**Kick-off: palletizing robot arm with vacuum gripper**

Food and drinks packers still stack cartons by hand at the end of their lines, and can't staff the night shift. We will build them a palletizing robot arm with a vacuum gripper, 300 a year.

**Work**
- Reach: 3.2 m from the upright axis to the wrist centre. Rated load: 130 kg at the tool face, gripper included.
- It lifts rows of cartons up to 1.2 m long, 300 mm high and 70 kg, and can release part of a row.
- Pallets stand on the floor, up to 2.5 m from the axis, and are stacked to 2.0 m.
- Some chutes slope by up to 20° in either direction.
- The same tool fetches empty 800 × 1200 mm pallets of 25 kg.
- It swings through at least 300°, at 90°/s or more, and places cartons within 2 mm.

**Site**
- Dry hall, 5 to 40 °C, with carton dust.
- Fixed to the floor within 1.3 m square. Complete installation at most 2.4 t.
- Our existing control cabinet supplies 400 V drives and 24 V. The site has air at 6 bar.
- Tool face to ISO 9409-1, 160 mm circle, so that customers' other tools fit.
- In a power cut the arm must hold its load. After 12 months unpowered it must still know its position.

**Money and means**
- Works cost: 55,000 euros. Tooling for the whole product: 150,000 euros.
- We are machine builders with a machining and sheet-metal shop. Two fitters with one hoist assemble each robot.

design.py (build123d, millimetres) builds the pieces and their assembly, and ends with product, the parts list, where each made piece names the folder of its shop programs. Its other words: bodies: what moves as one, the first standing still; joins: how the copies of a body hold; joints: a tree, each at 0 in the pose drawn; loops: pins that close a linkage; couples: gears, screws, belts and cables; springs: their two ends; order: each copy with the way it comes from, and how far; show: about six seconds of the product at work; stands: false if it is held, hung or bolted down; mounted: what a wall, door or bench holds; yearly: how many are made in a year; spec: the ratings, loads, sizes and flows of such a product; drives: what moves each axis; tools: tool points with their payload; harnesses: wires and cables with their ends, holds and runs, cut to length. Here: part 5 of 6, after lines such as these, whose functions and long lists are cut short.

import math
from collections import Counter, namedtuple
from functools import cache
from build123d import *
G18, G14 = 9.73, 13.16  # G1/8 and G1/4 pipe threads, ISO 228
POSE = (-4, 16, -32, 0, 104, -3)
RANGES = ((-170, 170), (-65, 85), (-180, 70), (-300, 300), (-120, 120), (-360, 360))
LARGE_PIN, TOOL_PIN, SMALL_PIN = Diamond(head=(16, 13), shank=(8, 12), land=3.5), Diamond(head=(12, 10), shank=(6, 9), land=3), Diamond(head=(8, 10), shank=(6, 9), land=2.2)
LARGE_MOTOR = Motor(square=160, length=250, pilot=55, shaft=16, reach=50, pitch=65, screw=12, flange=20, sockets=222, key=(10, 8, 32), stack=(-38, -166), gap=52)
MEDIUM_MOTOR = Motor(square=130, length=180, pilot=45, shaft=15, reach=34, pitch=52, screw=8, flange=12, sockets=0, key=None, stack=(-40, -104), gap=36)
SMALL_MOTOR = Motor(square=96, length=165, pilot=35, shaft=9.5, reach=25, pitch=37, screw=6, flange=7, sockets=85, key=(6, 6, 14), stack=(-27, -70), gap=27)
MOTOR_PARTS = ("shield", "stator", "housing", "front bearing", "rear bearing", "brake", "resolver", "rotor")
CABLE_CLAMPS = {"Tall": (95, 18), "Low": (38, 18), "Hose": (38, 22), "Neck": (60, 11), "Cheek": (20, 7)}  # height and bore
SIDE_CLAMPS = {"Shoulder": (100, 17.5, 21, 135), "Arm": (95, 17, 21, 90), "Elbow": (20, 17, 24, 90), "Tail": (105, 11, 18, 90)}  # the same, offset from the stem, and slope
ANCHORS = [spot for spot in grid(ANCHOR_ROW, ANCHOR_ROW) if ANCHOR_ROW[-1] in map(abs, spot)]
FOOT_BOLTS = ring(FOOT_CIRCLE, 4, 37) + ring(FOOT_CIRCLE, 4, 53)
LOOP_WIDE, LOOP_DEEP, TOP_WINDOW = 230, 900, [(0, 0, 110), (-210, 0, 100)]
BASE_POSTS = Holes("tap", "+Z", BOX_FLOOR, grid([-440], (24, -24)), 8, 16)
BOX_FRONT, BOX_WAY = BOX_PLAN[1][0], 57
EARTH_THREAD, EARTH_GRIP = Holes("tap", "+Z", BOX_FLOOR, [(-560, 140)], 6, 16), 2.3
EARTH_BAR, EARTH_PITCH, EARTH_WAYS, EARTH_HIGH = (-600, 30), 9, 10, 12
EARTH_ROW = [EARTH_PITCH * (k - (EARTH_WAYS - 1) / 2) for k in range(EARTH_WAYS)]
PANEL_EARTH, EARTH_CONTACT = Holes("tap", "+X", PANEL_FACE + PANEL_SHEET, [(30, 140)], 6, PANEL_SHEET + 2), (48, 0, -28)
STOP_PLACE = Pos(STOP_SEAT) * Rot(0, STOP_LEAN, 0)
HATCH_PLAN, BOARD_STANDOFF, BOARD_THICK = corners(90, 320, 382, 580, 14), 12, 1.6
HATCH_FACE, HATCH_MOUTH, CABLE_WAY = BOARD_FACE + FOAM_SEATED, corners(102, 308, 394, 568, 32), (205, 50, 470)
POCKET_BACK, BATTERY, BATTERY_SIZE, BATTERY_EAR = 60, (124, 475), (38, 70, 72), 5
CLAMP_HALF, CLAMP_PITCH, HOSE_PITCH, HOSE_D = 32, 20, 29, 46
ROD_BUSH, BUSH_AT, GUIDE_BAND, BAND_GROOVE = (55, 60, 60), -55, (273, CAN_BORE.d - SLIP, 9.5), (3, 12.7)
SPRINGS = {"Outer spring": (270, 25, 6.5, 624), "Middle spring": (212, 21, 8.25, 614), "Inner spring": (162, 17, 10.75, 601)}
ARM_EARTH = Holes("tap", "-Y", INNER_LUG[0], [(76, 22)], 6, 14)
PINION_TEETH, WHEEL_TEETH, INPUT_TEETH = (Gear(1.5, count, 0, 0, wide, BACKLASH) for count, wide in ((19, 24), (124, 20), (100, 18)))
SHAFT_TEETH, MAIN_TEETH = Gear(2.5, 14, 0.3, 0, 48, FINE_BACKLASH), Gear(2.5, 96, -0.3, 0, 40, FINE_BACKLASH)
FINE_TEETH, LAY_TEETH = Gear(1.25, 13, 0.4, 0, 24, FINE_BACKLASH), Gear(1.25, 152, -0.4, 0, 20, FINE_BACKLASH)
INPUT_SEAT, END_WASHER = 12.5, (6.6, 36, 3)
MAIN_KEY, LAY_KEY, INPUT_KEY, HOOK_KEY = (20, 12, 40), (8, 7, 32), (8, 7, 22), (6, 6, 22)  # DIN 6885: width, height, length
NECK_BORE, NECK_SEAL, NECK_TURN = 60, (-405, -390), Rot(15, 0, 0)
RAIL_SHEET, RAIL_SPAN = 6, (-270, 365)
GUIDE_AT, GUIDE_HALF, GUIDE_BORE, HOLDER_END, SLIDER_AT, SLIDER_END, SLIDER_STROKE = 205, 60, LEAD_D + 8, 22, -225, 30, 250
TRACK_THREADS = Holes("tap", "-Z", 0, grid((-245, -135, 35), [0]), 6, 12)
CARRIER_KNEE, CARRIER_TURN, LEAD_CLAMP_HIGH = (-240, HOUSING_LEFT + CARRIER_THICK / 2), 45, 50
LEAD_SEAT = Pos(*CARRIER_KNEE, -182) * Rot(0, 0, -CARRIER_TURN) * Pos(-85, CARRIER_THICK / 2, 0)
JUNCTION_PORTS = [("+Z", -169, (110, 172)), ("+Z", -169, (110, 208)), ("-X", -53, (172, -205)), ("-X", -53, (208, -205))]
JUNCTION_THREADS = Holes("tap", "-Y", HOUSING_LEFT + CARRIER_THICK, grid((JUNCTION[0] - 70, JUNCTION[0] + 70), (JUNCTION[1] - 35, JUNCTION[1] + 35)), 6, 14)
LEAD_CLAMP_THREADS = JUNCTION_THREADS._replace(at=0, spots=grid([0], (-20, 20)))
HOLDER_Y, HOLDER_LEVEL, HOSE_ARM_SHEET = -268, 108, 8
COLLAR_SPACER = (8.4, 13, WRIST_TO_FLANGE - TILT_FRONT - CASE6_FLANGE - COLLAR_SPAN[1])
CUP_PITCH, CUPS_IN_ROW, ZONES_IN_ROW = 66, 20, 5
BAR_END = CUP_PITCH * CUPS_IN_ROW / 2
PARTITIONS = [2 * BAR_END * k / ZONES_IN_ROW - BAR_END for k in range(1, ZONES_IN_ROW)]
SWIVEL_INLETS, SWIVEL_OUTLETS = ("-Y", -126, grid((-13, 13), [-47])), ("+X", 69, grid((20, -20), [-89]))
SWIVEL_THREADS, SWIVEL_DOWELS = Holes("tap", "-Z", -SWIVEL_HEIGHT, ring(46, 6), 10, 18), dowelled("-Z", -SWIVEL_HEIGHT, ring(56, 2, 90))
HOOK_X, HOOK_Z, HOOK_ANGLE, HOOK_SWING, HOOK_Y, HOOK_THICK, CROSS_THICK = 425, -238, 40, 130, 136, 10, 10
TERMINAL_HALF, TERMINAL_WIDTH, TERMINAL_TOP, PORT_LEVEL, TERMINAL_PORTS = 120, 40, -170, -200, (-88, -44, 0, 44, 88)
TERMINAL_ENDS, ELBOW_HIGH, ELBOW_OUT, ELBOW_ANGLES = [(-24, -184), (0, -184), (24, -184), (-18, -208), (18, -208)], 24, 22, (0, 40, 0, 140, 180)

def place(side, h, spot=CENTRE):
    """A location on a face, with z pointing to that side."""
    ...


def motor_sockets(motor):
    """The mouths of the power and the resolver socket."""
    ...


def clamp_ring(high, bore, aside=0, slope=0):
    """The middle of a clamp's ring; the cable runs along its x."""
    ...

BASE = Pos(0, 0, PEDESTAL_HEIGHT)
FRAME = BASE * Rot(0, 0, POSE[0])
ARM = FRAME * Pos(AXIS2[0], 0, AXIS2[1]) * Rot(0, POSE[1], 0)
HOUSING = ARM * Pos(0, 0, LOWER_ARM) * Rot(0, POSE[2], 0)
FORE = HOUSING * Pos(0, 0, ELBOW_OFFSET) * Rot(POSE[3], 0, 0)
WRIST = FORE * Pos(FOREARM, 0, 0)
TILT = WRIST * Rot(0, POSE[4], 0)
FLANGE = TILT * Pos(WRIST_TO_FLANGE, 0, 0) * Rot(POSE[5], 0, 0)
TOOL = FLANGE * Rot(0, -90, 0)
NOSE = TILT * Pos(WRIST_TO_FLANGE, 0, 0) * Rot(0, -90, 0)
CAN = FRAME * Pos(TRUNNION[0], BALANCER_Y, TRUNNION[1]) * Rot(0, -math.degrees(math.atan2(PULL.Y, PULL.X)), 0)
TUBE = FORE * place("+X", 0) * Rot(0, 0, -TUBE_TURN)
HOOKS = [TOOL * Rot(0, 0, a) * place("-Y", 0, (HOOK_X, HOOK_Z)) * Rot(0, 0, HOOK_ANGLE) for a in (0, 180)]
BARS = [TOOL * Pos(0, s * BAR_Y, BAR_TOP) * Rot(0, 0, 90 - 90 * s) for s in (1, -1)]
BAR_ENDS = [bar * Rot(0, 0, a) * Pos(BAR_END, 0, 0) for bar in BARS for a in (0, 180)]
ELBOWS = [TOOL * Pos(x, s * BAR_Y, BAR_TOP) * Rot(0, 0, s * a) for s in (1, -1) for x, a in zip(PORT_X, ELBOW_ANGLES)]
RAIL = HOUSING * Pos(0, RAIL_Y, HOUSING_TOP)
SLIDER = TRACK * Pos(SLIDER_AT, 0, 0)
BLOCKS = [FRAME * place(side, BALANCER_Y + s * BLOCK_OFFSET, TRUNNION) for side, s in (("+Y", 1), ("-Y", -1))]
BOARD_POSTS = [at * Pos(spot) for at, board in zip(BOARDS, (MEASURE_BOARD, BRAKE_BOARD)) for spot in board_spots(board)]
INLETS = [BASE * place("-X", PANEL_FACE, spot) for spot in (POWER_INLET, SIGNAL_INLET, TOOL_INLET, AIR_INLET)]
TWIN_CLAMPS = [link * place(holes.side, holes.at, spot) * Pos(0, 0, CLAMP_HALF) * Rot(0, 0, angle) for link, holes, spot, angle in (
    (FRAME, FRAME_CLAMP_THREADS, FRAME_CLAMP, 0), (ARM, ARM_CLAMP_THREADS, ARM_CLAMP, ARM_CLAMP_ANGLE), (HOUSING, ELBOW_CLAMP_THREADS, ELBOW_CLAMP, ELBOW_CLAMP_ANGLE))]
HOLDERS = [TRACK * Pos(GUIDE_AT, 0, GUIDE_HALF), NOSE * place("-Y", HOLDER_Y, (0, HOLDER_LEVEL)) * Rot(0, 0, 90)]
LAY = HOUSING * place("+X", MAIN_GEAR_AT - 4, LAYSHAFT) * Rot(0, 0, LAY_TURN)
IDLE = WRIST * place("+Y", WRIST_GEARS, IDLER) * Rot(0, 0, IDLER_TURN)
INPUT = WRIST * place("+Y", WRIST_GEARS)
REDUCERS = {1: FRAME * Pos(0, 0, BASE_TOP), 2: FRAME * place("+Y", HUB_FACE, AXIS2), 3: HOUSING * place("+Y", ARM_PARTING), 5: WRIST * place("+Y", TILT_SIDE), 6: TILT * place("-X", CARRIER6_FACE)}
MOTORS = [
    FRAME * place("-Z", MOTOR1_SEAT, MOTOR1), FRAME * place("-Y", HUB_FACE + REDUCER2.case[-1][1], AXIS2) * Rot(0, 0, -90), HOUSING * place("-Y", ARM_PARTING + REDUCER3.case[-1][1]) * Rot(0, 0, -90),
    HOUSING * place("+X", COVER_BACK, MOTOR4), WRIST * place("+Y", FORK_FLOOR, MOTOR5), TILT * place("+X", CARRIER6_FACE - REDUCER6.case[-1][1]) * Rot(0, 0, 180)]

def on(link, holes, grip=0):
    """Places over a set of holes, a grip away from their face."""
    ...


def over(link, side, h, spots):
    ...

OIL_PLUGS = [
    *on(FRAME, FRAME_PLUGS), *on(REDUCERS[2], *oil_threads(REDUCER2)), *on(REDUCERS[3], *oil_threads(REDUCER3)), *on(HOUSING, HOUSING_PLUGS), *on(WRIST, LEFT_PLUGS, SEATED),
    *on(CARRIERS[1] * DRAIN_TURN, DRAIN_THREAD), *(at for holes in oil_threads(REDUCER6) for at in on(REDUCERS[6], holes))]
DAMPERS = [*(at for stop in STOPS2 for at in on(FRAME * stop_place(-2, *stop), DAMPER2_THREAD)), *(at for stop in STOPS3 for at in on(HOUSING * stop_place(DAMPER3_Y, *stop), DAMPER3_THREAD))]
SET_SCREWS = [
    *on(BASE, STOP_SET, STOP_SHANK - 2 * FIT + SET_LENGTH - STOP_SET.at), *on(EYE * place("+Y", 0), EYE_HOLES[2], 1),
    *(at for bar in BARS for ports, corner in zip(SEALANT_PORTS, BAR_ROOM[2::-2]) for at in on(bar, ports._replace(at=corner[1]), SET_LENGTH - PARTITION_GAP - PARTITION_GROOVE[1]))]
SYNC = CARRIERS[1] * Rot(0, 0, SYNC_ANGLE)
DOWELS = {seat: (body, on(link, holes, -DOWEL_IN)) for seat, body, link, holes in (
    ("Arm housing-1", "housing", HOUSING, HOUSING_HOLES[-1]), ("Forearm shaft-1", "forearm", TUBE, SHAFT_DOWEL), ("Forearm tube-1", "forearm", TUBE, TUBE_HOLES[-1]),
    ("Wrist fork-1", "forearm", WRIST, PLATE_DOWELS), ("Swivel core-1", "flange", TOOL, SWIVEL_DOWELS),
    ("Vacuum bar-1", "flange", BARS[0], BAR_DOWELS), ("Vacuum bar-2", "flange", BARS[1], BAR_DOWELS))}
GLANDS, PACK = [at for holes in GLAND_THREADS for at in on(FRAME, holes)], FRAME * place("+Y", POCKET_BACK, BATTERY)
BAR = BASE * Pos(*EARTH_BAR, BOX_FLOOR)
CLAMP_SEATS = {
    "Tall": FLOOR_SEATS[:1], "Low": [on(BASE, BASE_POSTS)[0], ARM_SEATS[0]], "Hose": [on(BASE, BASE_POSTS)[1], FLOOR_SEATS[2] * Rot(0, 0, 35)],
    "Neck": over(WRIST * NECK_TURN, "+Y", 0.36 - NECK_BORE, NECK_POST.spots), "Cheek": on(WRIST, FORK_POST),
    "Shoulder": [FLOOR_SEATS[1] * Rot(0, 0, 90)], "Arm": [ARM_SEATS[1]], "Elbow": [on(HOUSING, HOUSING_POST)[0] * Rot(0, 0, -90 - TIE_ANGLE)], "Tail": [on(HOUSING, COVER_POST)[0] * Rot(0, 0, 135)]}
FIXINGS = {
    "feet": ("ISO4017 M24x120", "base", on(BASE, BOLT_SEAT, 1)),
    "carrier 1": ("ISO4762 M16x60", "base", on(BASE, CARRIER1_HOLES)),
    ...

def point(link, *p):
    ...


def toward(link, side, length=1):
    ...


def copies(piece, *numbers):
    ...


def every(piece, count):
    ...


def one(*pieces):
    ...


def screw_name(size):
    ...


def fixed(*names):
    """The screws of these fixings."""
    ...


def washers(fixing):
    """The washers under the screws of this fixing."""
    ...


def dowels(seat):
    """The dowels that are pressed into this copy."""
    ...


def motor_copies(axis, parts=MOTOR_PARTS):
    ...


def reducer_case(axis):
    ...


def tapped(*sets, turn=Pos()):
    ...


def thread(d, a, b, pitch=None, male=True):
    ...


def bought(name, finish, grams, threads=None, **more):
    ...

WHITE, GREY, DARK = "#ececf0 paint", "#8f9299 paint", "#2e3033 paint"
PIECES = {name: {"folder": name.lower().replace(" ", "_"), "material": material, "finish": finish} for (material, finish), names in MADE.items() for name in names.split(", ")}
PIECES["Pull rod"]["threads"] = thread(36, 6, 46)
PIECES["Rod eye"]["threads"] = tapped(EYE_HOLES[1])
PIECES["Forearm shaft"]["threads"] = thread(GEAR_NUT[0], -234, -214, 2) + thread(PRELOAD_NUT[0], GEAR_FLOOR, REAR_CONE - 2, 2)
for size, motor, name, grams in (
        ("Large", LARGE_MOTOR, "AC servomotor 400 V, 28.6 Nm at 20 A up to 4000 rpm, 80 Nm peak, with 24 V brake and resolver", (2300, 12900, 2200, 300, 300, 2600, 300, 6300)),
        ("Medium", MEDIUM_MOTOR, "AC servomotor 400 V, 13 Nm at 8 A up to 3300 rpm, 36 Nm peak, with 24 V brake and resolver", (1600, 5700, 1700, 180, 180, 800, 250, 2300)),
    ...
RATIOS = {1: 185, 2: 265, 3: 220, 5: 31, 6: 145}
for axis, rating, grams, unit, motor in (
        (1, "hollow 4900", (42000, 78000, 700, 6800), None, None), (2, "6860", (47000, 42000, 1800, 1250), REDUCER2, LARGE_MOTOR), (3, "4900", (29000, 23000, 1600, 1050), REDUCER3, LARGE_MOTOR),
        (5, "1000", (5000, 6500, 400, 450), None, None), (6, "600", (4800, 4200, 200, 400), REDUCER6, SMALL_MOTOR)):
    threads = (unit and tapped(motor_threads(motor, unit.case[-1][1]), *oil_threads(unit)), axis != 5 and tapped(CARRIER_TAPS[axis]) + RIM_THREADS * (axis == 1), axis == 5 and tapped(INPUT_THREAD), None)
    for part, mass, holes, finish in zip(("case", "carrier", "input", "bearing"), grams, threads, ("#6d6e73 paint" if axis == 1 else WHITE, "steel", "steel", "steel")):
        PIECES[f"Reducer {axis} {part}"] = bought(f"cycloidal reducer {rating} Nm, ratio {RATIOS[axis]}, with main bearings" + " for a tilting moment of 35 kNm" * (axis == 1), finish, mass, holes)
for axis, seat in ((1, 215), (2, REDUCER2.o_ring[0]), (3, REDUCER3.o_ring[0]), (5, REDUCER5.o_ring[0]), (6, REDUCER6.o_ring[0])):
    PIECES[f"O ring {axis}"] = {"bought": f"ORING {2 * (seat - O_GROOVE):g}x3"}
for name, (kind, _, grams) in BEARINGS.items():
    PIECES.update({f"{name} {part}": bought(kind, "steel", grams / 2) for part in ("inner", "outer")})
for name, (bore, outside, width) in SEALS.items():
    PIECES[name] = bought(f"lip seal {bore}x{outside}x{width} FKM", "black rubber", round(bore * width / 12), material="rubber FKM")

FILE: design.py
PIECES.update({screw_name(size): {"bought": size, "finish": "blackened steel" if size.startswith("ISO4017") else "zinc steel"} for size, _, _ in FIXINGS.values()})
PIECES.update({f"{name} clamp": bought(f"rubber-lined cable clamp {bore} on M8 stem {high}", "zinc steel", high + bore, thread(8, 0, -12)) for name, (high, bore, *_) in (CABLE_CLAMPS | SIDE_CLAMPS).items()})
UNION = "rotary union for flange ISO 9409-1-160, one air passage G3/8 and five slip rings of 2 A"
RETRACTOR = f"dry-running linear slide, stroke {SLIDER_STROKE}, with a clamp for conduit NW 36"
PIECES.update({
    "Anchor": bought("chemical floor anchor M20 with washer and nut", "blackened steel", 250),
    "Washer M24": {"bought": "ISO7089 M24"}, "Standoff": {"bought": f"STANDOFF M3x{BOARD_STANDOFF}"}, "Set screw": {"bought": "ISO4026 M8x16"},
    "Dowel 8": {"bought": "ISO2338 8x20"},
    **{f"Diamond pin {pin.head[0]}": bought("flattened locating pin DIN 6321 C {}x{}, hardened".format(*pin.head), "steel", grams) for pin, grams in ((LARGE_PIN, 18), (TOOL_PIN, 8), (SMALL_PIN, 4.5))},
    "Washer M12": {"bought": "ISO7089 M12"}, "Jack plug": {"bought": "ISO4026 M16x16"}, "Collar spacer": bought("steel spacer {:g} x {:g} x {:g}".format(*COLLAR_SPACER), "zinc steel", 5),
    "Circlip": bought("circlip (retaining clip for bores) DIN 472 90x3", "blackened steel", 35, material="spring steel", flexible=True), "Grease nipple": bought("grease nipple DIN 71412 A M6", "zinc steel", 3, thread(6, 0, -5.5)),
    "Idler circlip": bought("circlip (retaining clip for bores) DIN 472 52x2", "blackened steel", 8, material="spring steel", flexible=True),
    "End washer": bought("shaft end washer {:g} x {:g} x {:g}".format(*END_WASHER), "blackened steel", 23),
    "Washer M10": bought("thick washer DIN 6340 M10", "blackened steel", 16), "Washer M6": bought("large washer ISO 7093 M6", "zinc steel", 3),
    **{name: bought("parallel key DIN 6885 A {}x{}x{}".format(*key), "steel", round(math.prod(key) / 135)) for name, key in (
        ("Key 20", MAIN_KEY), ("Key 8", LAY_KEY), ("Input key", INPUT_KEY), ("Key 6", HOOK_KEY), ("Large key", LARGE_MOTOR.key), ("Small key", SMALL_MOTOR.key))},
    "Rod bush": bought("self-lubricating wrapped bush {}x{}x{}, steel lined with bronze and PTFE, ISO 3547".format(*ROD_BUSH), "bronze", 200),
    "Guide band": bought("piston guide strip 9.5 x 1.5, bronze-filled PTFE, cut from the roll", "#6b4a2b plastic", 38, material="PTFE", flexible=True),
    "Lock washer": bought("toothed lock washer DIN 6798 M6", "zinc steel", 0.4),
    "Spacer washer": {"bought": "ISO7089 M6"}, "Button cap": bought("push-in sealing cap with plunger for hole 11", "black rubber", 1, material="silicone"),
    "Cable gland": bought("cable gland M25x1.5, IP68, with O-ring and a seven-hole seal", "chrome", 55, thread(25, 0, -10)),
    "Battery pack": bought("primary battery pack 3 V 22 Ah, two lithium CR34615 cells in parallel with protection, lead and plug", "black plastic", 280),
    "Head cap": bought("domed push-in cap for hole 100", WHITE, 35, material="PA6"),
    "Lock nut": bought("lock nut KMK 19, M95x2, with locking screws", "steel", 750, thread(95, 0, 20, 2, False)),
    "Preload nut": bought("precision lock nut M110x2, with locking screws", "steel", 970, thread(110, 0, 19, 2, False)),
    "Power inlet": bought("modular heavy-duty panel connector 24B, 24 poles and a leading earth contact, 690 V, 40 A for axes 1 to 3", GREY, 400),
    "Earth bar": bought(f"brass earth bar with {EARTH_WAYS} screw terminals for 0.5 to 10 mm2", "brass", 140),
    "Signal inlet": bought("M17 panel socket", "chrome", 45, thread(20, 0, -18, 1.5)),
    "Air inlet": bought("bulkhead push-in fitting for hose 12", "chrome", 45, thread(20, 0, -18, 1.5)),
    "Inlet nut": bought("thin nut M20x1.5", "chrome", 12, thread(20, 0, 6, 1.5, False)),
    "Damper": bought("polyurethane buffer 50 x 20 with M10 stud", WHITE, 85, thread(10, 0, -14)),
    "Oil plug": bought("taper plug DIN 906 R1/8", "zinc steel", 3, thread(G18, 2, -6)),
    "Twin clamp half": bought("half shell of a twin clamp for conduit NW 36", "black plastic", 150, material="PA6"),
    "Holder half": bought("half shell of a holder for conduit NW 36", GREY, 260),
    "Guide half": bought("half shell of a sliding guide for conduit NW 36", "black plastic", 220, material="PA6"),
    "Hose sleeve": bought("swivelling end sleeve for conduit NW 36", "black plastic", 150, material="PA6"),
    "Retractor track": bought(RETRACTOR, "black anodised aluminium", 280, tapped(TRACK_THREADS)), "Retractor slider": bought(RETRACTOR, "black plastic", 230),
    "Junction box": bought("junction box 180 x 110 x 110 with two M12 sockets and two air couplings", DARK, 1800, tapped(JUNCTION_THREADS)),
    "Lead clamp": bought("end clamp for conduit NW 36", "black plastic", 230, tapped(LEAD_CLAMP_THREADS)),
    "Swivel core": bought(UNION, "aluminium", 3600, tapped(SWIVEL_THREADS)), "Swivel ring": bought(UNION, "aluminium", 900),
    "Cup": bought("bellows suction cup 53 on a self-closing flow valve G1/4", "#8c1424 plastic", 40, thread(G14, 0, 9)),
    "Elbow fitting": bought("swivel elbow push-in fitting G1/4 for tube 8", "black plastic", 22, thread(G14, 0, -9)),
    "Ejector terminal": bought("valve terminal 24 V with ten vacuum ejectors that suck without current, their check valves, two bistable 5/2 valves and IO-Link", "black plastic", 4200),
    "Regulator": bought("filter regulator G3/8 on a foot, 10 bar", "aluminium", 480),
    "Swing drive": bought("pneumatic rotary actuator, twin cylinder 50, 20 Nm at 6 bar", DARK, 2000),
    "Swing pinion": bought("pneumatic rotary actuator, twin cylinder 50, 20 Nm at 6 bar", "steel", 600),
    "Sensor": bought("photoelectric sensor M18, 24 V, with M12 socket", "black plastic", 60, thread(18, 0, -50, 1)),
    "Sensor nut": bought("thin nut M18x1", "black plastic", 3, thread(18, 0, 4, 1, False)),
    "Duct": bought("self-adhesive cable duct 25 x 25", "black plastic", 35),
})

# ================================================================ bodies and joints
STILL = (*MOTOR_PARTS[:-1], "O ring")
BODIES = {
    "base": one("Floor plate", "Base", "Reducer 1 carrier"),
    "frame": [
        *one("Frame", "O ring 1", "O ring 2", "Centre seal", "Cable seal", "Hatch gasket", "Board hatch", "Button guard", "Measurement board", "Brake board"), *reducer_case(1), *reducer_case(2),
        *motor_copies(1, STILL), *motor_copies(2, STILL), *every("Standoff", len(BOARD_POSTS)), *every("Damper", 2), *every("Trunnion block", 2), *every("Trunnion bearing outer", 2),
        *every("Spacer washer", 4), *every("Button cap", 6), *every("Oil plug", 4), *every("Cable gland", 2), *one("Battery pack", "Shoulder clamp", "Tall clamp"), "Hose clamp-2", *copies("Twin clamp half", 1, 4)],
    "balancer": [*one("Balancer housing", "End plate", "Jack plug", "Rod guide", "Rod bush", "Rod wiper", *SPRINGS), *every("Trunnion bearing inner", 2)],
    "pull rod": [*one("Pull rod", "Piston", "Guide band", "Rod eye", "Eye bearing outer", "Circlip", "Grease nipple"), *every("Eye seal", 2), "Set screw-2"],
    "lower arm": [*one("Lower arm", "Head cap", "Reducer 2 carrier", "Reducer 3 carrier", "Eye pin", "Eye spacer", "Eye bearing inner"), *every("Diamond pin 16", 2), "Arm clamp-1", "Low clamp-2", *copies("Twin clamp half", 2, 5)],
    "housing": [
        *one("Arm housing", "Gear cover", "O ring 3", "Front bearing outer", "Rear bearing outer", "Front seal", "Tail seal", "Elbow bracket", "Hose rail", "Hose hoop", "Box carrier", "Junction box", "Lead clamp"),
        *one("Retractor track", "Hose spring"),
        *reducer_case(3), *motor_copies(3, STILL), *motor_copies(4, STILL), *copies("Damper", 3, 4), *one("Pinion bearing outer", "Gear bearing outer"), *copies("Oil plug", 5, 6, 7, 8),
        *one("Elbow clamp", "Tail clamp"), *copies("Twin clamp half", 3, 6), *every("Guide half", 2)],
    "forearm": [
        *one("Forearm shaft", "Front bearing inner", "Rear bearing inner", "Main gear", "Key 20", "Lock nut", "Preload nut", "Forearm tube", "Wrist fork", "Motor plate", "Idler pin", "Washer M10", "O ring 5"),
        *one("Wrist gasket", "Wrist gear cover", "Wrist cable cover", "Wrist guard", "Pivot bearing outer"), *every("Forearm cover", 2), *reducer_case(5), *motor_copies(5, STILL),
        "Idler bearing inner-1", *copies("Oil plug", 9, 10), *one("Neck clamp", "Cheek clamp", "Liner", "Tail bush", "Neck seal", "Cable gasket"), *every("Liner ring", 2), *every("Washer M12", 24)],
    "tilt": [
        *one("Tilt housing", "Cap gasket", "Motor cap", "Pivot sleeve", "Pivot bearing inner", "Reducer 5 carrier", "Diamond pin 8", "O ring 6", "Flange collar", "Hose arm", "Hose sleeve", "Swivel ring"), *reducer_case(6), *motor_copies(6, STILL),
        *every("Collar spacer", 4), *every("Holder half", 2), *copies("Oil plug", 12, 13)],
    "flange": [
        *one("Tool flange", "Reducer 6 carrier", "Swivel core", "Diamond pin 12", "Bridge", "Deck plate", "Ejector terminal", "Regulator"), "Diamond pin 8-2",
        *(copy for piece in ("Bridge cover", "Vacuum bar", "Cross plate", "Swing drive", "Side guide", "Sensor bracket", "Sensor", "Sensor nut", "Duct") for copy in every(piece, 2)),
        *(copy for piece in ("End gasket", "End cap", "Pillow block") for copy in every(piece, 4)), *every("Partition", 8), *every("Cup", 2 * CUPS_IN_ROW), *every("Elbow fitting", len(ELBOWS)),
        *every("Set screw", len(SET_SCREWS))[2:]],
    **{f"rotor {n}": [*motor_copies(n, ["rotor", "key"]), f"Reducer {n} input-1"] for n in (1, 2, 3, 6)},
    **{f"rotor {n}": [*motor_copies(n, ["rotor"]), pinion] for n, pinion in enumerate(one("Fine pinion", "Motor pinion"), 4)},
    "slider": ["Retractor slider-1"],
    "layshaft": one("Pinion shaft", "Lay wheel", "Key 8", "Pinion bearing inner", "Gear bearing inner"),
    "idler": one("Idler gear", "Idler bearing outer", "Idler circlip"),
    "input 5": one("Input gear", "Reducer 5 input", "Input key", "End washer"),
    **{f"hooks {n}": [f"Hook shaft-{n}", f"Swing pinion-{n}", f"Key 6-{n}", *copies("Pallet hook", 2 * n - 1, 2 * n)] for n in (1, 2)},
}
for name, (_, body, _) in FIXINGS.items():
    BODIES[body] += fixed(name) + washers(name)
for seat, (body, _) in DOWELS.items():
    BODIES[body] += dowels(seat)

# Screws are of grade 12.9. On cast aluminium an M12 is tightened to 45 kN over a hardened washer (145 MPa under it), and an M8 to 20 kN.
# The reducers' carriers are bolted dry. Thread locker, and the sealant of gear cover, motor plate and partitions, hold no piece and are no joins
# Button caps and foam seals spring into their holes, the motor pinions go chilled into warm shafts, and the wheels hot onto theirs; all count as pressed
JOINS = [
    *([half, plate, "weld"] for half in every("Column half", 2) for plate in one("Floor plate", "Top plate")), [*every("Column half", 2), "weld"],
    *([*one(a, b), "press"] for a, b in (
        ("Centre seal", "Frame"), ("Rod bush", "Rod guide"), ("Rod wiper", "Rod guide"), ("Eye bearing outer", "Rod eye"), ("Piston", "Pull rod"), ("Front seal", "Arm housing"), ("Tail seal", "Gear cover"),
        ("Front bearing outer", "Arm housing"), ("Rear bearing outer", "Arm housing"), ("Front bearing inner", "Forearm shaft"), ("Rear bearing inner", "Forearm shaft"),
        ("Pivot bearing outer", "Wrist fork"), ("Idler bearing outer", "Idler gear"), ("Diamond pin 12", "Swivel core"), ("Cable seal", "Frame"), ("Box seal", "Base"), ("Neck seal", "Wrist fork"),
        ("Pinion bearing outer", "Arm housing"), ("Gear bearing outer", "Gear cover"), ("Pinion bearing inner", "Pinion shaft"), ("Gear bearing inner", "Pinion shaft"),
        ("Main gear", "Forearm shaft"), ("Lay wheel", "Pinion shaft"), ("Input gear", "Reducer 5 input"), ("Tail bush", "Forearm shaft"), ("Liner", "Tail bush"), ("Head cap", "Lower arm"))),
    *([copy, seat, "press"] for piece, count, seat in (
        ("Guide sleeve", 2, "Top plate-1"), ("Standoff", len(BOARD_POSTS), "Board hatch-1"), ("Button cap", 6, "Board hatch-1"),
        ("Eye seal", 2, "Rod eye-1"), ("Diamond pin 16", 2, "Lower arm-1"), ("Trunnion bearing inner", 2, "Balancer housing-1")) for copy in every(piece, count)),
    *([copy, seat, "press"] for seat in DOWELS for copy in dowels(seat)), *([copy, seat, "press"] for copy, seat in zip(every("Diamond pin 8", 2), one("Tilt housing", "Tool flange"))),
    *([f"Trunnion bearing outer-{n}", f"Trunnion block-{n}", "press"] for n in (1, 2)),
    *([*BODIES[f"rotor {n}"], "press"] for n in (4, 5)),
    [*one("Pivot bearing inner", "Pivot sleeve"), "glue"], *([duct, "Vacuum bar-2", "glue"] for duct in every("Duct", 2)),
]


def hinge(name, fast, moves, link, side="+Z", **more):
    return {"name": name, "type": "hinge", "on": fast, "moves": moves, "at": point(link), "axis": toward(link, side), **more}


LINKS = [("base", BASE), ("frame", FRAME), ("lower arm", ARM), ("housing", HOUSING), ("forearm", FORE), ("tilt", TILT), ("flange", FLANGE)]
FED = {4: {"after": {"hose feed": SLIDER_STROKE}}}  # this axis draws the conduit out of its retractor
# The ranges are the bare arm's: the controller also keeps the long gripper off the forearm and the lower arm
JOINTS = [
    *(hinge(f"axis {n + 1}", LINKS[n][0], *LINKS[n + 1], side, range=[end - POSE[n] for end in RANGES[n]], **FED.get(n + 1, {})) for n, side in enumerate("ZYYXYX")),
    *(hinge(f"rotor {n + 1}", fast, f"rotor {n + 1}", MOTORS[n]) for n, fast in enumerate(("frame", "frame", "housing", "housing", "forearm", "tilt"))),
    hinge("layshaft", "housing", "layshaft", LAY), hinge("idler", "forearm", "idler", IDLE), hinge("input 5", "forearm", "input 5", INPUT),
    hinge("balancer swing", "frame", "balancer", CAN, "+Y"),
    {**hinge("balancer stroke", "balancer", "pull rod", CAN, "+X"), "type": "slide"},
    {**hinge("hose feed", "housing", "slider", SLIDER * Pos(0, 0, 16), "+X", range=[0, SLIDER_STROKE]), "type": "slide"},
    *(hinge(f"hooks {n + 1}", "flange", f"hooks {n + 1}", at, range=[-HOOK_SWING, 0]) for n, at in enumerate(HOOKS)),
]
COUPLES = [
    *({"follows": "input 5" if n == 5 else f"rotor {n}", "drive": f"axis {n}", "ratio": sign * RATIOS[n], "between": one(f"Reducer {n} input", f"Reducer {n} {output}"), "unit": True}
      for n, sign, output in ((1, -1, "case"), (2, -1, "carrier"), (3, 1, "case"), (5, 1, "carrier"), (6, 1, "carrier"))),
    *({"follows": follows, "drive": drive, "ratio": -b.teeth / a.teeth, "between": pair} for follows, drive, a, b, pair in (
        ("layshaft", "axis 4", SHAFT_TEETH, MAIN_TEETH, one("Pinion shaft", "Main gear")), ("rotor 4", "layshaft", FINE_TEETH, LAY_TEETH, one("Fine pinion", "Lay wheel")),
        ("idler", "input 5", WHEEL_TEETH, INPUT_TEETH, one("Idler gear", "Input gear")), ("rotor 5", "idler", PINION_TEETH, WHEEL_TEETH, one("Motor pinion", "Idler gear")))),
]
# Rated: the motor's torque through a reducer at 85 % or spur gears at 95 %, or the reducer's rating if that is less.
# The large motor's rotor is 102 across in a stack of 128; at its rated torque the air gap bears 14 kPa.
# At full speed the motors turn 3080, 3975, 3300, 2270, 3260 and 4590 rpm.
# Arm and rated load ask 11 900 Nm of axis 2 (the balancer leaves 6000 of them to the drive), 4500 of axis 3, and 800 of axes 4 and 5.
DRIVES = [
    *({"joint": f"axis {n}", "by": motor_copies(n, ("stator", "rotor")), "rated": rated, "peak": peak, "speed": speed, "brake": True}
      for n, (rated, peak, speed) in enumerate(((4500, 11000, 100), (6440, 17000, 90), (4900, 12000, 90), (990, 2200, 170), (1000, 2500, 120), (550, 1500, 190)), 1)),
    *({"joint": f"hooks {n}", "by": [f"Swing drive-{n}", f"Swing pinion-{n}"], "rated": 20, "peak": 20, "speed": 180} for n in (1, 2)),
]


# ================================================================ order of assembly
def put(what, link=None, side="+Z", travel=60):
    names = what if isinstance(what, list) else [what if "-" in what or "@" in what else what + "-1"]
    return {"put": names, "from": toward(link, side), "travel": travel} if link else {"put": names}


def drive_in(name):
    size, _, places = FIXINGS[name]
    return put(fixed(name), places[0], "+Z", int(size.split("x")[1]) + 2)


def washers_and_screws(name, travel=60):
    return [*singly(put(washers(name), FIXINGS[name][2][0], "+Z", travel)), drive_in(name)]


def singly(step):
    return [{**step, "put": [copy]} for copy in step["put"]]


def unit(name, steps, *way_in):
    """A group that is built aside and then put in."""
    return [{"group": name, "steps": steps}, put("@" + name, *way_in)]


def bearing_in(name, number, *way_in):
    return put([f"{name} inner-{number}", f"{name} outer-{number}"], *way_in)


def reducer_steps(axis):
    return [put([*reducer_case(axis), *one(f"Reducer {axis} carrier", f"Reducer {axis} input")]), put(f"O ring {axis}", REDUCERS[axis], "-Z" if axis == 5 else "+Z", 80)]


def motor_steps(axis):
    return [put(motor_copies(axis)), put(motor_copies(axis, ["O ring"]), MOTORS[axis - 1])]


def motor_in(axis):
    steps = [*motor_steps(axis), put(motor_copies(axis, ["key"]), MOTORS[axis - 1], "+X", 10)]
    return [*unit(f"motor {axis}", steps, MOTORS[axis - 1], "-Z", 280), drive_in(f"motor {axis}")]


def shells_on(halves, at, fixing):
    return [*singly(put(halves, at)), drive_in(fixing)]


def each_in(piece, places, *numbers):
    return [put(f"{piece}-{n}", places[n - 1], "+Z", 16) for n in numbers]


def dowels_in(seat):
    return put(dowels(seat), DOWELS[seat][1][0], "+Z", 12)


def bar_steps(n):
    bar, ends = BARS[n - 1], (2 * n - 1, 2 * n)
    return [
        put(f"Vacuum bar-{n}"), *(put(f"Partition-{len(PARTITIONS) * (n - 1) + k}", bar, "+X", BAR_END + 10 - x) for k, x in enumerate(PARTITIONS, 1)),
        *(put(copies("Set screw", *range(first, first + 4)), bar, side, 25) for first, side in ((8 * n - 5, "+Z"), (8 * n - 1, "-Z"))), dowels_in(f"Vacuum bar-{n}"),
        *(put(f"{piece}-{k}", BAR_ENDS[k - 1], "+X") for k in ends for piece in ("End gasket", "End cap", "Sensor bracket")[:4 - n]), *(drive_in(f"end cap {k}") for k in ends),
        put(every("Cup", n * CUPS_IN_ROW)[-CUPS_IN_ROW:], bar, "-Z", 20)]


def hook_steps(n):
    at = HOOKS[n - 1]
    steps = [put(f"Hook shaft-{n}"), put(f"Key 6-{n}", at, "+Y", 10), put([f"Swing drive-{n}", f"Swing pinion-{n}"], at, "+Z", 220)]
    for k, side in enumerate(("+Z", "-Z"), 2 * n - 1):
        steps += [put(f"Pillow block-{k}", at, side), put(f"Pallet hook-{k}", at, side), *washers_and_screws(f"hooks {n} {side}")]
    return steps


# The base goes on with the frame upside down.
FOOT = [
    put("Frame"), put("Centre seal", FRAME, "-Z", 100), *unit("reducer 1", reducer_steps(1), FRAME, "-Z", 120), drive_in("case 1"),
    *unit("base", [put("Base"), put("Cable sleeve", BASE), put("Stop pin", STOP_PLACE, "+Z", 100), *each_in("Set screw", SET_SCREWS, 1), put(one("Low clamp", "Hose clamp"), BASE, "+Z", 16)], BASE, "-Z", 280),
    drive_in("carrier 1"), put("Sync plate", SYNC, "+X", 20), drive_in("sync plate"), *each_in("Oil plug", OIL_PLUGS, 11)]
# A press holds the springs down while the end plate goes on; the jack screw pushes the rod out to the crank pin, and the plug then takes its place.
BALANCER = [
    put("Balancer housing"), *unit("rod guide", [put("Rod guide"), put("Rod bush", CAN, "+X", 70)], CAN, "+X", 70), drive_in("rod guide"), put("Rod wiper", CAN, "+X"), *singly(put(one(*SPRINGS), CAN, "-X", 490)),
    *unit("rod", [put("Pull rod"), put("Piston", CAN, "+X", 620), {"put": ["Guide band-1"], "in_place": "wound"}], CAN, "-X", 640), put("End plate", CAN, "-X"), drive_in("end plate"),
    put("Rod eye", CAN, "+X"), *each_in("Set screw", SET_SCREWS, 2), bearing_in("Eye bearing", 1, CAN, "+Y"), put("Circlip", CAN, "+Y"), put("Grease nipple", CAN, "+Z", 10),
    put("Eye seal-1", CAN, "-Y"), put("Eye seal-2", CAN, "+Y"), put("Eye spacer", CAN, "+Y"),
    *(step for n, at in enumerate(BLOCKS, 1) for step in (bearing_in("Trunnion bearing", n, at), put(f"Trunnion block-{n}", at)))]
UPPER_ARM = [
    put("Arm housing"),
    put("Front bearing outer", TUBE, "+Z", 80), put("Front seal", TUBE), put("Rear bearing outer", TUBE, "-Z", 80), put("Pinion bearing outer", LAY, "-Z"),
    *unit("forearm shaft", [put("Forearm shaft"), dowels_in("Forearm shaft-1"), put("Front bearing inner", TUBE, "-Z", 600)], TUBE, "+Z", 620), put("Rear bearing inner", TUBE, "-Z", 220),
    # The preload is set cold, by the bare shaft's running torque. The main gear goes on hot, and has cooled before the chilled layshaft enters its teeth.
    put("Preload nut", TUBE, "-Z", 180), put("Key 20", TUBE, "+X", 20), put("Main gear", TUBE, "-Z", 160), put("Lock nut", TUBE, "-Z", 120),
    *unit("layshaft", [put("Pinion shaft"), put("Key 8", LAY, "+X", 10), put("Lay wheel", LAY, "-Z", 100), put("Gear bearing inner", LAY, "-Z"), put("Pinion bearing inner", LAY)], LAY, "-Z", 180),
    dowels_in("Arm housing-1"), *unit("gear cover", [put("Gear cover"), put("Gear bearing outer", LAY, "+Z", 80)], HOUSING, "-X", 120), drive_in("gear cover"), put("Tail seal", HOUSING, "-X"), put("Tail bush", HOUSING, "-X"),
    *unit("motor 4", [*motor_steps(4), put("Fine pinion", MOTORS[3])], HOUSING, "-X", 80), drive_in("motor 4"),
    *unit("reducer 3", [*reducer_steps(3), *each_in("Oil plug", OIL_PLUGS, 5, 6)], HOUSING, "-Y", 100), drive_in("case 3"), *motor_in(3), *each_in("Damper", DAMPERS, 3, 4),
    *each_in("Oil plug", OIL_PLUGS, 7, 8), put("Elbow clamp", HOUSING, "+Y", 16), put("Tail clamp", HOUSING, "-X", 16)]
TILT_UNIT = [
    put("Tilt housing"), put("Diamond pin 8", TILT, "+Y", 12),
    *unit("drive 6", [*reducer_steps(6), *each_in("Oil plug", OIL_PLUGS, 12, 13), *motor_in(6)], TILT, "+X", 200), drive_in("case 6"), put(every("Collar spacer", 4), TILT, "+X"), put("Flange collar", TILT, "+X"), drive_in("collar"),
    *unit("tool flange", [put("Tool flange"), put("Diamond pin 8-2", TILT, "-X", 12)], TILT, "+X"), drive_in("carrier 6"),
    put("Cap gasket", TILT, "-X"), put("Motor cap", TILT, "-X"), drive_in("cap")]
WRIST_UNIT = [
    put("Wrist fork"), {"put": ["Neck clamp-1"], "path": [toward(WRIST * NECK_TURN, "+Y", 16), toward(WRIST, "-X", 60)]}, dowels_in("Wrist fork-1"),
    *unit("motor 5", [*motor_steps(5), put("Motor pinion", MOTORS[4]), put("Motor plate", MOTORS[4], "+Z", 80), drive_in("motor 5")], WRIST, "+Y", 230), drive_in("motor plate"),
    *unit("tilt", TILT_UNIT, WRIST, "+X", 280), *unit("reducer 5", reducer_steps(5), WRIST, "+Y", 90), drive_in("case 5"), drive_in("carrier 5"),
    bearing_in("Pivot bearing", 1, WRIST, "-Y"), put("Pivot sleeve", WRIST, "-Y"), drive_in("pivot"),
    put("Input key", INPUT, "+X", 10), put("Input gear", INPUT), put("End washer", INPUT), drive_in("input gear"), put("Idler pin", IDLE),
    *unit("idler", [put("Idler gear"), bearing_in("Idler bearing", 1, IDLE), put("Idler circlip", IDLE)], IDLE), put("Washer M10", IDLE), drive_in("idler"),
    put("Wrist gasket", WRIST, "+Y"), put("Wrist gear cover", WRIST, "+Y"), drive_in("left cover"), *each_in("Oil plug", OIL_PLUGS, 9, 10), put("Cheek clamp", WRIST, "-Y")]
PANEL = [
    put("Connector plate"), put([*one("Power inlet", "Air inlet"), *every("Signal inlet", 2)], BASE, "-X"), put(every("Inlet nut", 3), BASE, "+X"), drive_in("inlet"), *washers_and_screws("panel earth")]
HATCH = [
    put("Board hatch"), put(every("Standoff", len(BOARD_POSTS)), FRAME, "+Y", 20), put(one("Measurement board", "Brake board"), FRAME, "-Y"), drive_in("boards"),
    put(every("Button cap", 6), FRAME, "+Y", 20), put("Button guard", FRAME, "+Y"), drive_in("button guard")]
SUCTION_FRAME = [
    put("Deck plate"), *unit("bar 1", bar_steps(1), TOOL, "-Z"), *unit("bar 2", bar_steps(2), TOOL, "-Z"), put(every("Cross plate", 2), TOOL), drive_in("decks"), put(every("Elbow fitting", len(ELBOWS)), TOOL),
    put(one("Ejector terminal", "Regulator"), TOOL), *unit("hooks 1", hook_steps(1), TOOL), *unit("hooks 2", hook_steps(2), TOOL), drive_in("units"),
    put(every("Side guide", 2), TOOL, "+Z", 100), drive_in("side guides"), put(every("Sensor", 2), TOOL), put(every("Sensor nut", 2), TOOL, "-Z"), put(every("Duct", 2), TOOL)]
ORDER = [
    put("Floor plate"), put("Column half-1", BASE), put("Column half-2", BASE, "-Y"), put("Top plate", BASE), put(every("Anchor", len(ANCHORS)), BASE), put(every("Guide sleeve", 2), BASE),
    *unit("foot", FOOT, BASE), *singly(put(every("Washer M24", len(FOOT_BOLTS)), BASE, "+Z", 20)), *singly(drive_in("feet")),
    *motor_in(1), *each_in("Oil plug", OIL_PLUGS, 1, 2), put([*one("Shoulder clamp", "Tall clamp"), "Hose clamp-2"], FRAME), *each_in("Cable gland", GLANDS, 1, 2),
    put("Battery pack", FRAME, "+Y", 250), drive_in("battery"),
    {"group": "reducer 2", "steps": [*reducer_steps(2), *each_in("Oil plug", OIL_PLUGS, 3, 4)]}, {"put": ["@reducer 2"], "path": [toward(FRAME, "-Y", 85), toward(FRAME, "+Z", 500)]},
    *singly(drive_in("case 2")), *motor_in(2), *each_in("Damper", DAMPERS, 1, 2),
    {"group": "lower arm", "steps": [put("Lower arm"), put(every("Diamond pin 16", 2), ARM, "+Y", 20), {"put": ["Low clamp-2"], "path": [toward(ARM, "+Y", 30), toward(ARM, "-Z", 350)]}, put("Arm clamp", ARM, "+Y", 380)]},
    {"put": ["@lower arm"], "path": [toward(ARM, "-Y", 15), toward(ARM, "+Z", 450)]}, *singly({**drive_in("carrier 2"), "travel": 80}),
    *washers_and_screws("arm earth"),
    *unit("balancer", BALANCER, FRAME, "-X", 560), drive_in("blocks"), put("Eye pin", ARM, "-Y", 135), drive_in("eye pin"), put("Jack plug", CAN, "-X", 20),
    *unit("upper arm", UPPER_ARM, ARM, "+Y", 100), drive_in("carrier 3"), put("Head cap", ARM, "-Y"), put("Liner ring", TUBE), *unit("tube", [put("Forearm tube"), dowels_in("Forearm tube-1")], TUBE),
    *singly(put(every("Washer M12", 12), TUBE, "+Z", 10)), *singly(drive_in("tube rear")), put("Liner", TUBE, "+Z", 1460), put("Liner ring-2", TUBE),
    *unit("wrist", WRIST_UNIT, TUBE), *singly(put(every("Washer M12", 24)[12:], TUBE, "-Z", 10)), *singly(drive_in("tube front")),
    put("Forearm cover-1", TUBE, "+Y", 140), drive_in("forearm cover 1"), put("Forearm cover-2", TUBE, "-Y", 140), drive_in("forearm cover 2"), drive_in("forearm seam 1"), drive_in("forearm seam 2"),
    put("Panel gasket", BASE, "-X"), put(copies("Spacer washer", 5, 6, 7, 8), BASE, "-X"), *unit("panel", PANEL, BASE, "-X"), drive_in("panel"),
    put("Earth bar", BASE, "+Z", 200), drive_in("earth bar"), *washers_and_screws("earth", 200),
    put("Cable seal", FRAME, "+Y", 30), put("Hatch gasket", FRAME, "+Y"), put(every("Spacer washer", 4), FRAME, "+Y"),
    *unit("hatch", HATCH, FRAME, "+Y"), drive_in("hatch"), {"put": ["Neck seal-1"], "path": [toward(WRIST, "+X", 32), toward(WRIST, "-Y", 220)]},
    put("Cable gasket", WRIST, "-Y"), put("Wrist cable cover", WRIST, "-Y"), drive_in("right cover"), put("Wrist guard", WRIST, "-Y", 80),
    *washers_and_screws("guard"),
    put("Elbow bracket", HOUSING, "-Y"), drive_in("elbow bracket"),
    *unit("rail", [put("Hose rail"), put(one("Retractor track", "Retractor slider"), RAIL), drive_in("track")], RAIL), drive_in("rail"), put("Hose hoop", RAIL), drive_in("hoop"),
    *unit("junction", [put("Box carrier"), put("Junction box", HOUSING, "+Y"), drive_in("junction"), put("Lead clamp", HOUSING * LEAD_SEAT, "+Y"), drive_in("lead clamp")], HOUSING, "+Y"), drive_in("box carrier"),
    put("Hose arm", TOOL, "-Z"), drive_in("hose arm"), *unit("swivel", [put(one("Swivel core", "Swivel ring")), put("Diamond pin 12", TOOL, "+Z", 12), dowels_in("Swivel core-1")], TOOL, "-Z"), drive_in("swivel"),
    put("Bridge", TOOL, "-Z"), drive_in("bridge"), *unit("suction frame", SUCTION_FRAME, TOOL, "-Z", 220), drive_in("bridge feet"),
    *(step for n, body in enumerate(("frame", "lower arm"), 1) for step in shells_on(copies("Twin clamp half", n, n + 3), TWIN_CLAMPS[n - 1], f"{body} clamp")),
    *singly(put(copies("Twin clamp half", 3, 6), TWIN_CLAMPS[2])), *singly({"put": fixed("housing clamp"), "path": [toward(HOUSING, "+X", 85), toward(HOUSING, "-Y", 300)]}),
    *shells_on(every("Guide half", 2), HOLDERS[0], "housing holder"), put("Hose spring", RAIL, "+Z", 90),
    *shells_on(["Holder half-1", "Hose sleeve-1", "Holder half-2"], HOLDERS[1], "tilt holder"),
    put("Bridge cover-1", TOOL, "+Y"), drive_in("bridge cover 1"), put("Bridge cover-2", TOOL, "-Y"), drive_in("bridge cover 2"),
    {"put": ["Box seal-1"], "path": [toward(BASE, "-X", 60), toward(BASE, "+Z", 200)]}, put("Lid gasket", BASE), put(every("Spacer washer", 16)[8:], BASE), put("Base lid", BASE), drive_in("lid"),
]


# ================================================================ wiring
# Supply rails, all from the controller's cabinet. Its two-channel stop circuit breaks both poles of the brakes' supply, and drops the drives' contactors once the brakes have shut:
#   3 x 400 V from six drives, 20 A (axes 1 to 3), 8 A (4 and 5) and 4 A (6): power inlet, robot harness, each motor's power plug; every single wire is insulated for 600 V
#   24 V, 3.8 A for the brakes: power inlet, brake board J7 and its 5 A fuse; its outputs J1 to J6 reach each motor's power plug
#   24 V, 0.8 A for the brake buttons, from an isolated source whose two poles the cabinet's service key switches: power inlet, brake board J7 and its 2 A fuse;
#     it has its own return, so it works with the stop circuit open and bridges neither of its contacts
#   3 V, 1 mA while the controller is off: battery pack, measurement board BT1
#   24 V, 0.3 A and RS-485: signal inlet 1, measurement board J7; its inputs J1 to J6 reach the resolvers by screened pairs
#   24 V, 1.5 A and IO-Link for the gripper: signal inlet 2, junction box, swivel, ejector terminal; the two sensors hang on the terminal
#   air, 6 bar: air inlet, junction box, swivel, regulator, ejector terminal, ten vacuum zones and two swing drives
#   earth: the inlet's leading contact, earth bar, and from there a wire to each motor and to a screw each on base, connector plate and lower arm; the other links are bolted to an earthed motor
def end(copy, by, link, p=(0, 0, 0), side="+Z", **more):
    return {"on": copy, "by": by, "at": point(link, *p), "out": toward(link, side), **more}


def on_bar(terminal, **more):
    return end("Earth bar-1", "ferrule", BAR, (EARTH_HIGH / 2, EARTH_ROW[terminal], EARTH_HIGH / 2), "+X", **more)

def hold(link, p, side, **by):
    return {**by, "at": point(link, *p), "along": toward(link, side)}


def clamped(kind, number=1):
    return hold(CLAMP_SEATS[kind][number - 1] * clamp_ring(*(CABLE_CLAMPS | SIDE_CLAMPS)[kind]), (0, 0, 0), "+X", by=f"{kind} clamp-{number}")


def led(link, *points):
    return [point(link, *p) for p in points]


def hanging(y):
    """Down into the column and up along axis 1, whose 170 degrees so spread over 1.2 m: 142 a metre, where the 12 mm hose bears 150 and the cables 200 or more."""
    r = LOOP_WIDE / 2
    return led(BASE, (BOX_FRONT - 6, y, BOX_WAY), (-LOOP_WIDE - 25, y, 20), (-LOOP_WIDE, y, -60), (-LOOP_WIDE, y, r - LOOP_DEEP), (-r, y, -LOOP_DEEP), (0, y, r - LOOP_DEEP), (0, y, -60), (0, y, 170))


def covered(cover, *via):
    return {"via": list(via), "cover": cover}


def hose(a, b, size="12x8", colour="black"):
    return {"kind": f"PU hose {size} {colour}", "d": int(size.split("x")[0]), "from": a, "to": b}


def tool_cable(a, b):
    cores = (("+24V TOOL", "brown", 1.5), ("+24V VALVES", "white", 1.5), ("0V TOOL", "blue", 1.5), ("IO-LINK", "black", 0.1), ("0V VALVES", "grey", 1.5))
    return {"kind": "5x0.5 orange robot cable", "d": 9, "from": a, "to": b, "cores": [[net, str(n), str(n), *rest] for n, (net, *rest) in enumerate(cores, 1)]}


def lead(name, a, b, length, points, cable=hose("a", "b", "8x6", "blue"), after="Holder half-2"):
    return {"name": name, "after": after, "ends": {"a": a, "b": b}, "runs": [["a", length, *points, "b"]], "cables": [cable]}


AXES = range(1, 7)
SOCKETS = [[at * socket for socket in motor_sockets(motor)] for at, motor in zip(MOTORS, 3 * [LARGE_MOTOR] + 2 * [MEDIUM_MOTOR] + [SMALL_MOTOR])]
ANGLED = {3: {"exit": toward(HOUSING, "-Y")}}
MOTOR_WIRES = {n: ("4", 20) if n < 4 else ("1.0", 8) if n < 6 else ("0.5", 4) for n in AXES}
# Motor 6 has a short harness of its own, plugged in before the pivot sleeve; it meets the robot harness under the wrist's cable cover.
WRIST_PLUGS = {"m6": ("Mini-Fit 2x3", (-270, -106, 84)), "r6": ("Micro-Fit 2x4", (-270, -121, 85))}


def motor_wires(n, phases, brake):
    """phases, brake: the pins that they come from."""
    size, amps = MOTOR_WIRES[n]
    cores = [*((f"{phase}{n}", size, colour, amps) for phase, colour in zip("UVW", ("brown", "black", "grey"))), (f"PE{n}", size, "green-yellow", 0), (f"BRAKE{n}", 0.5, "red", 0.8), ("GND", 0.5, "blue", 0.8)]
    return [[net, pin, f"m{n}.{k}", f"{mm2} mm2 PTFE flex 600 V {colour}", load] for k, (pin, (net, mm2, colour, load)) in enumerate(zip(phases + brake, cores), 1)]


def resolver_cable(n, start):
    cores = ((1, f"SIN{n}P", "green"), (2, f"COS{n}P", "grey"), (4, "EXCP", "white"), (5, f"SIN{n}N", "yellow"), (6, f"COS{n}N", "pink"), (7, "SHIELD", "black"), (8, "EXCN", "brown"))
    return {"kind": "7x0.14 screened robot cable, three twisted pairs and drain", "d": 5, "from": start, "to": f"r{n}", "cores": [[net, str(k), str(k), colour, 0.05] for k, net, colour in cores]}


def pins(plug, first, count):
    return [f"{plug}.{first + k}" for k in range(count)]


BOWS = [((245, 115, 445), (290, 160, 415), (245, 200, 405)), ((245, 115, 505), (290, 160, 545), (240, 205, 550))]
ROBOT_HARNESS = {
    "name": "Robot", "after": fixed("earth")[0],
    "ends": {
        "power": end("Connector plate-1", "heavy-duty 24", INLETS[0], (0, 0, -20), "-Z", drawn="Power inlet-1", amps=40),
        "serial": end("Connector plate-1", "M17 8", INLETS[1], (0, 0, -18), "-Z", drawn="Signal inlet-1", keyed="insert coded 1"),
        "earth": on_bar(3, pitch=EARTH_PITCH, row=toward(BAR, "+Y")),
        "arm earth": end(fixed("arm earth")[0], "ring M6", on(ARM, ARM_EARTH)[0], side=(-1, 1, 0)),
        **{f"m{n}": end(*motor_copies(n, ["housing"]), "M23 8" if n < 4 else "M17 8", SOCKETS[n - 1][0], fitted_in_place=True, **ANGLED.get(n, {})) for n in AXES[:5]},
        **{f"r{n}": end(*motor_copies(n, ["housing"]), "M12 8", SOCKETS[n - 1][1], fitted_in_place=n < 3, **ANGLED.get(n, {})) for n in AXES[:5]},
        **{key: end("Wrist fork-1", plug, WRIST, at, "-X", row=toward(WRIST, "+Y"), mates=f"Motor 6.{key} in") for key, (plug, at) in WRIST_PLUGS.items()},
        **{f"{key}{n}": {"board": f"{board} board-1", "ref": f"J{n}", "keyed": "numbered sleeves"} for key, board in (("j", "Measurement"), ("b", "Brake")) for n in range(1, 8)}},
    "holds": {
        "box": clamped("Low", 1), "frame": clamped("Tall"), "foot": clamped("Low", 2), "neck": clamped("Neck"),
        **{kind.lower(): clamped(kind) for kind in SIDE_CLAMPS},
        "window": hold(FRAME * Pos(0, 22, 0), CABLE_WAY, "+Y"), **{f"gland{n}": hold(at, (0, 0, 6), "+Z", by=f"Cable gland-{n}") for n, at in enumerate(GLANDS, 1)}, "motor2": hold(FRAME, (385, 305, 530), (-1, 1, 2)),
        "motor3": hold(HOUSING, (-90, 5, -185), (3, 0, 1)), "motor4": hold(HOUSING, (-400, 20, -105), (-2, 0, 1)), "motor5": hold(WRIST, (-364, -90, 15), "-Y")},
    "runs": [
        covered("sleeve", "power", 250, "box"), ["serial", 245, "box"], ["earth", 160, "box"],
        covered("braid", "box", 2650, *hanging(BASE_POSTS.spots[0][1]), *led(FRAME, (10, 10, 380), (35, -5, 450)), "frame"),
        ["frame", 162, *led(FRAME, (180, -5, 470)), "window"],
        # The boards' leads lie in a bow, so that the hatch comes off by a hand's length before they are unplugged.
        *(["window", 400, *led(FRAME, *BOWS[0]), f"j{n}"] for n in range(1, 8)), *(covered("twisted", "window", 380, *led(FRAME, *BOWS[1]), f"b{n}") for n in range(1, 8)),
        covered("sleeve", "window", 235, *led(FRAME, (208, 185, 495)), "gland1"), covered("sleeve", "gland1", 110, "m1"), ["gland1", 155, "r1"],
        covered("grey sleeve", "window", 240, *led(FRAME, (235, 185, 435)), "gland2"), covered("grey sleeve", "gland2", 195, *led(FRAME, (405, 255, 455)), "motor2"),
        covered("grey sleeve", "motor2", 145, "m2"), ["motor2", 140, "r2"],
        covered("sleeve", "frame", 275, *led(FRAME, (195, -50, 450), (222, -130, 440)), "shoulder"),
        covered("sleeve", "shoulder", 570, *led(FRAME, (275, -222, 620), (320, -255, 780)), "foot"), ["foot", 310, *led(ARM, (60, -235, 90), (25, -150, 85)), "arm earth"],
        covered("sleeve", "foot", 775, *led(ARM, (70, -275, 420), (0, -300, 660), (-60, -330, 800)), "arm"),
        covered("sleeve", "arm", 930, *led(ARM, (-110, -180, 810), (-260, -140, 770), (-370, -130, 900), (-280, -160, 1040), (-130, -180, 1030)), "elbow"),
        covered("sleeve", "elbow", 170, *led(HOUSING, (-170, -15, -200)), "motor3"), covered("sleeve", "motor3", 155, "m3"), ["motor3", 195, "r3"],
        covered("sleeve", "elbow", 290, *led(HOUSING, (-240, 5, -175)), "motor4"),
        covered("sleeve", "motor4", 335, *led(HOUSING, (-520, 40, -55), (-595, 85, -25)), "m4"), ["motor4", 350, *led(HOUSING, (-520, 40, -35), (-590, 85, 5)), "r4"],
        covered("sleeve", "motor4", 425, *led(HOUSING, (-480, 20, -45), (-525, 50, 55), (-480, 68, 140)), "tail"),
        covered("braid", "tail", 1650, *led(FORE, (-305, 8, -5), (-140, 0, 0), (400, 0, 0), (1000, 0, 0)), "neck"),
        ["neck", 125, *led(WRIST, (-385, -2, 0), (-360, -35, 6)), "motor5"], ["motor5", 145, *led(WRIST, (-320, -140, -10)), "m5"], ["motor5", 160, *led(WRIST, (-320, -142, 18)), "r5"],
        ["motor5", 120, "m6"], ["motor5", 125, "r6"]],
    "wires": [
        *(wire for n in AXES for wire in motor_wires(n, [*pins("power", 3 * n - 2, 3), f"earth.{n}"], pins(f"b{n}", 1, 2))),
        *([net, f"power.{18 + k}", f"b7.{k}", f"0.75 mm2 PTFE flex 600 V {colour}", amps]
          for k, (net, colour, amps) in enumerate((("FEED", "red", 3.8), ("CHECK", "white", 0.01), ("GND", "blue", 3.8), ("SERVICE", "orange", 0.8), ("RETURN", "violet", 0.8)), 1)),
        ["PE", "earth.7", "arm earth.1", "4 mm2 PTFE flex 600 V green-yellow"]],
    "cables": [
        *(resolver_cable(n, f"j{n}") for n in AXES),
        {"kind": "5x0.25 screened robot cable, two twisted pairs and drain", "d": 5.2, "from": "serial", "to": "j7",
         "cores": [[net, str(k), str(k), colour, 0.3] for k, (net, colour) in enumerate((("+24V", "brown"), ("GND", "white"), ("A", "green"), ("B", "yellow"), ("SHIELD", "black")), 1)]}]}

EARTH_LEADS = [
    {"name": name, "after": fixed("earth")[0], "ends": {"a": far, "b": on_bar(terminal)}, "runs": [["a", length, *led(BASE, *points), "b"]], "wires": [["PE", "a.1", "b.1", "6 mm2 PTFE flex 600 V green-yellow"]]}
    for terminal, (name, far, length, points) in enumerate((
        ("Panel earth", end(fixed("panel earth")[0], "ring M6", on(BASE, PANEL_EARTH)[0], side="+X"), 260, [(-650, 75, 140), (-560, 60, 110), (-545, 55, 60)]),
        ("Inlet earth", end("Power inlet-1", "ferrule", INLETS[0], EARTH_CONTACT, "-Z"), 185, [(-550, 95, 68)]),
        ("Base earth", end(fixed("earth")[0], "ring M6", on(BASE, EARTH_THREAD)[0], side="+X"), 150, [(-515, 105, 38)])), 7)]
BATTERY_LEAD = {
    "name": "Battery", "after": fixed("earth")[0], "ends": {"a": end("Battery pack-1", "lead", PACK, (0, 0, BATTERY_SIZE[2])), "b": {"board": "Measurement board-1", "ref": "BT1"}},
    "runs": [covered("twisted", "a", 300, *led(FRAME, (126, 165, 505), (145, 195, 550), (180, 225, 520)), "b")],
    "wires": [["CELL", "a.1", "b.1", "AWG24 PTFE 600 V red", 0.1], ["GND", "a.2", "b.2", "AWG24 PTFE 600 V black", 0.1]]}

MOTOR6_HARNESS = {
    "name": "Motor 6", "after": "@tilt",
    "ends": {**{f"{key} in": end("Wrist fork-1", plug, WRIST, at, "+X", row=toward(WRIST, "+Y"), mates=f"Robot.{key}", after=fixed("earth")[0]) for key, (plug, at) in WRIST_PLUGS.items()},
             **{key: end("Small motor housing-1", plug, at) for key, plug, at in zip(WRIST_PLUGS, ("push-pull 6", "push-pull 8"), SOCKETS[5])}},
    "holds": {"cheek": {**clamped("Cheek"), "after": "Cheek clamp-1"}},
    "runs": [
        ["m6 in", 140, "cheek"], ["r6 in", 140, "cheek"],
        covered("braid", "cheek", 450, *led(WRIST, (-60, -138, 70), (40, -140, 70), (65, -148, 10), (25, -150, -10), (-5, -128, 0)), "m6"),
        ["cheek", 495, *led(WRIST, (-60, -140, 80), (50, -140, 80), (85, -143, 10), (45, -150, -20), (10, -125, 0)), "r6"]],
    "wires": motor_wires(6, pins("m6 in", 1, 4), pins("m6 in", 5, 2)), "cables": [resolver_cable(6, "r6 in")]}

LOWER_PACKAGE = {
    "name": "Lower hose package", "after": "Twin clamp half-3",
    "ends": {"tool": end("Connector plate-1", "M17 8", INLETS[2], (0, 0, -18), "-Z", drawn="Signal inlet-2", keyed="insert coded 2"), "air": end("Air inlet-1", "fitting", INLETS[3], (0, 0, -18), "-Z"),
             "tool out": end("Junction box-1", "M12 5", HOUSING * place(*JUNCTION_PORTS[1])), "air out": end("Junction box-1", "fitting", HOUSING * place(*JUNCTION_PORTS[0]))},
    "holds": {"box": clamped("Hose", 1), "frame": clamped("Hose", 2), "fork": hold(FRAME, (-345, -367, 672), (3, 0, 1)),
              **{f"{line} rail": hold(RAIL, (RAIL_SPAN[1] - 10, y, z), "+Y", tie="Hose rail-1") for line, y, z in (("tool", 3, RAIL_SHEET + 5), ("air", -3, -6.5))},
              **{f"{line} {n}": hold(at, (0, s * HOSE_PITCH, 0), "+X", by=f"Twin clamp half-{n}") for n, at in enumerate(TWIN_CLAMPS, 1) for line, s in (("tool", 1), ("air", -1))}},
    "runs": [
        ["tool", 235, "box"], ["air", 250, "box"],
        covered("braid", "box", 2700, *hanging(BASE_POSTS.spots[1][1]), *led(FRAME, (-15, -25, 380), (-60, -58, 445)), "frame"),
        covered("sleeve", "frame", 640, *led(FRAME, (-260, -210, 412), (-350, -290, 412), (-410, -350, 470), (-425, -372, 570)), "fork"),
        *(run for line, s, lengths in (("tool", 1, (1620, 950, 225, 775)), ("air", -1, (1680, 875, 205, 780))) for run in (
            covered("sleeve", "fork", 140, f"{line} 1"),
            covered("conduit 36", f"{line} 1", lengths[0], *led(ARM, *((x - s * HOSE_PITCH * u, -402, z + s * HOSE_PITCH * (1 - u)) for x, z, u in ((-181, -108, 0.4), (-14, 32, 0.7), (75, 200, 1), (85, 369, 1), (35, 557, 1), (-50, 804, 1)))), f"{line} 2"),
            covered("conduit 36", f"{line} 2", lengths[1], *led(HOUSING, (-190 - s * 28, -400, 40), (-130 - s * 20, -400, 170 + s * 20), (10, -400, 245 + s * 28), (170, -385, 255 + s * 29), (295, -310, 250 + s * 28)), f"{line} 3"),
            [f"{line} 3", lengths[2], *led(HOUSING, (335, -105, 338 + s * 35)), f"{line} rail"],
            [f"{line} rail", lengths[3], *led(HOUSING, (345, 100, 345 + s * 8), (325 + s * 12, 185, 275), (285 + s * 10, 195 + s * 12, 130), (195 + s * 8, 195 + s * 18, -30)), f"{line} out"]))],
    "cables": [tool_cable("tool", "tool out"), hose("air", "air out")]}

TERMINAL = [TOOL * Rot(0, 0, a) * place("+X", TERMINAL_HALF + 6, spot) for a in (0, 180) for spot in TERMINAL_ENDS]
RING_PORTS, CORE_PORTS = over(NOSE, *SWIVEL_INLETS), over(TOOL, *SWIVEL_OUTLETS)
UPPER_PACKAGE = {
    "name": "Upper hose package", "after": "Hose sleeve-1",
    "ends": {"tool": end("Junction box-1", "M12 5", HOUSING * place(*JUNCTION_PORTS[2])), "air": end("Junction box-1", "fitting", HOUSING * place(*JUNCTION_PORTS[3])),
             "tool out": end("Swivel ring-1", "M12 5", RING_PORTS[0]), "air out": end("Swivel ring-1", "fitting", RING_PORTS[1])},
    "holds": {"clamp": hold(HOUSING * LEAD_SEAT, (0, LEAD_CLAMP_HIGH, 0), "-X", by="Lead clamp-1"),
              "slider": hold(SLIDER, (0, 0, GUIDE_HALF), "+X", by="Retractor slider-1"), "wrist": hold(HOLDERS[1], (0, 0, 0), "-X", by="Hose sleeve-1")},
    "runs": [
        ["tool", 195, "clamp"], ["air", 230, "clamp"],
        # The loop behind the elbow pays out what axis 4 winds round the forearm, and the retractor takes it back. Two clip-on wear rings ride on the conduit and are not drawn
        covered("conduit 36", "clamp", 1250, *led(HOUSING, (-420, 360, -165), (-560, 390, -20), (-610, 270, 210), (-500, 70, 395)), "slider"),
        covered("conduit 36", "slider", 2135, *led(HOLDERS[0], (-60, 0, 0), (60, 0, 0)), *led(HOUSING, (550, -75, 420), (800, -135, 410), (1050, -190, 390), (1280, -240, 380), (1490, -262, 355)), *led(NOSE, (0, HOLDER_Y, 230)), "wrist"),
        ["wrist", 215, "tool out"], ["wrist", 235, "air out"]],
    "cables": [tool_cable("tool", "tool out"), hose("air", "air out")]}

ZONE_WAYS = [[(-125, 82, -200), (-195, 78, -200), (-300, 80, -225), (-400, 88, -261)], [(-55, 105, -205), (-90, 135, -240)], [(15, 100, -203), (60, 118, -225), (62, 97, -255)],
             [(55, 105, -205), (90, 135, -240)], [(125, 82, -200), (195, 78, -200), (300, 80, -225), (400, 88, -261)]]
ZONE_LENGTHS = (450, 185, 205, 185, 450)
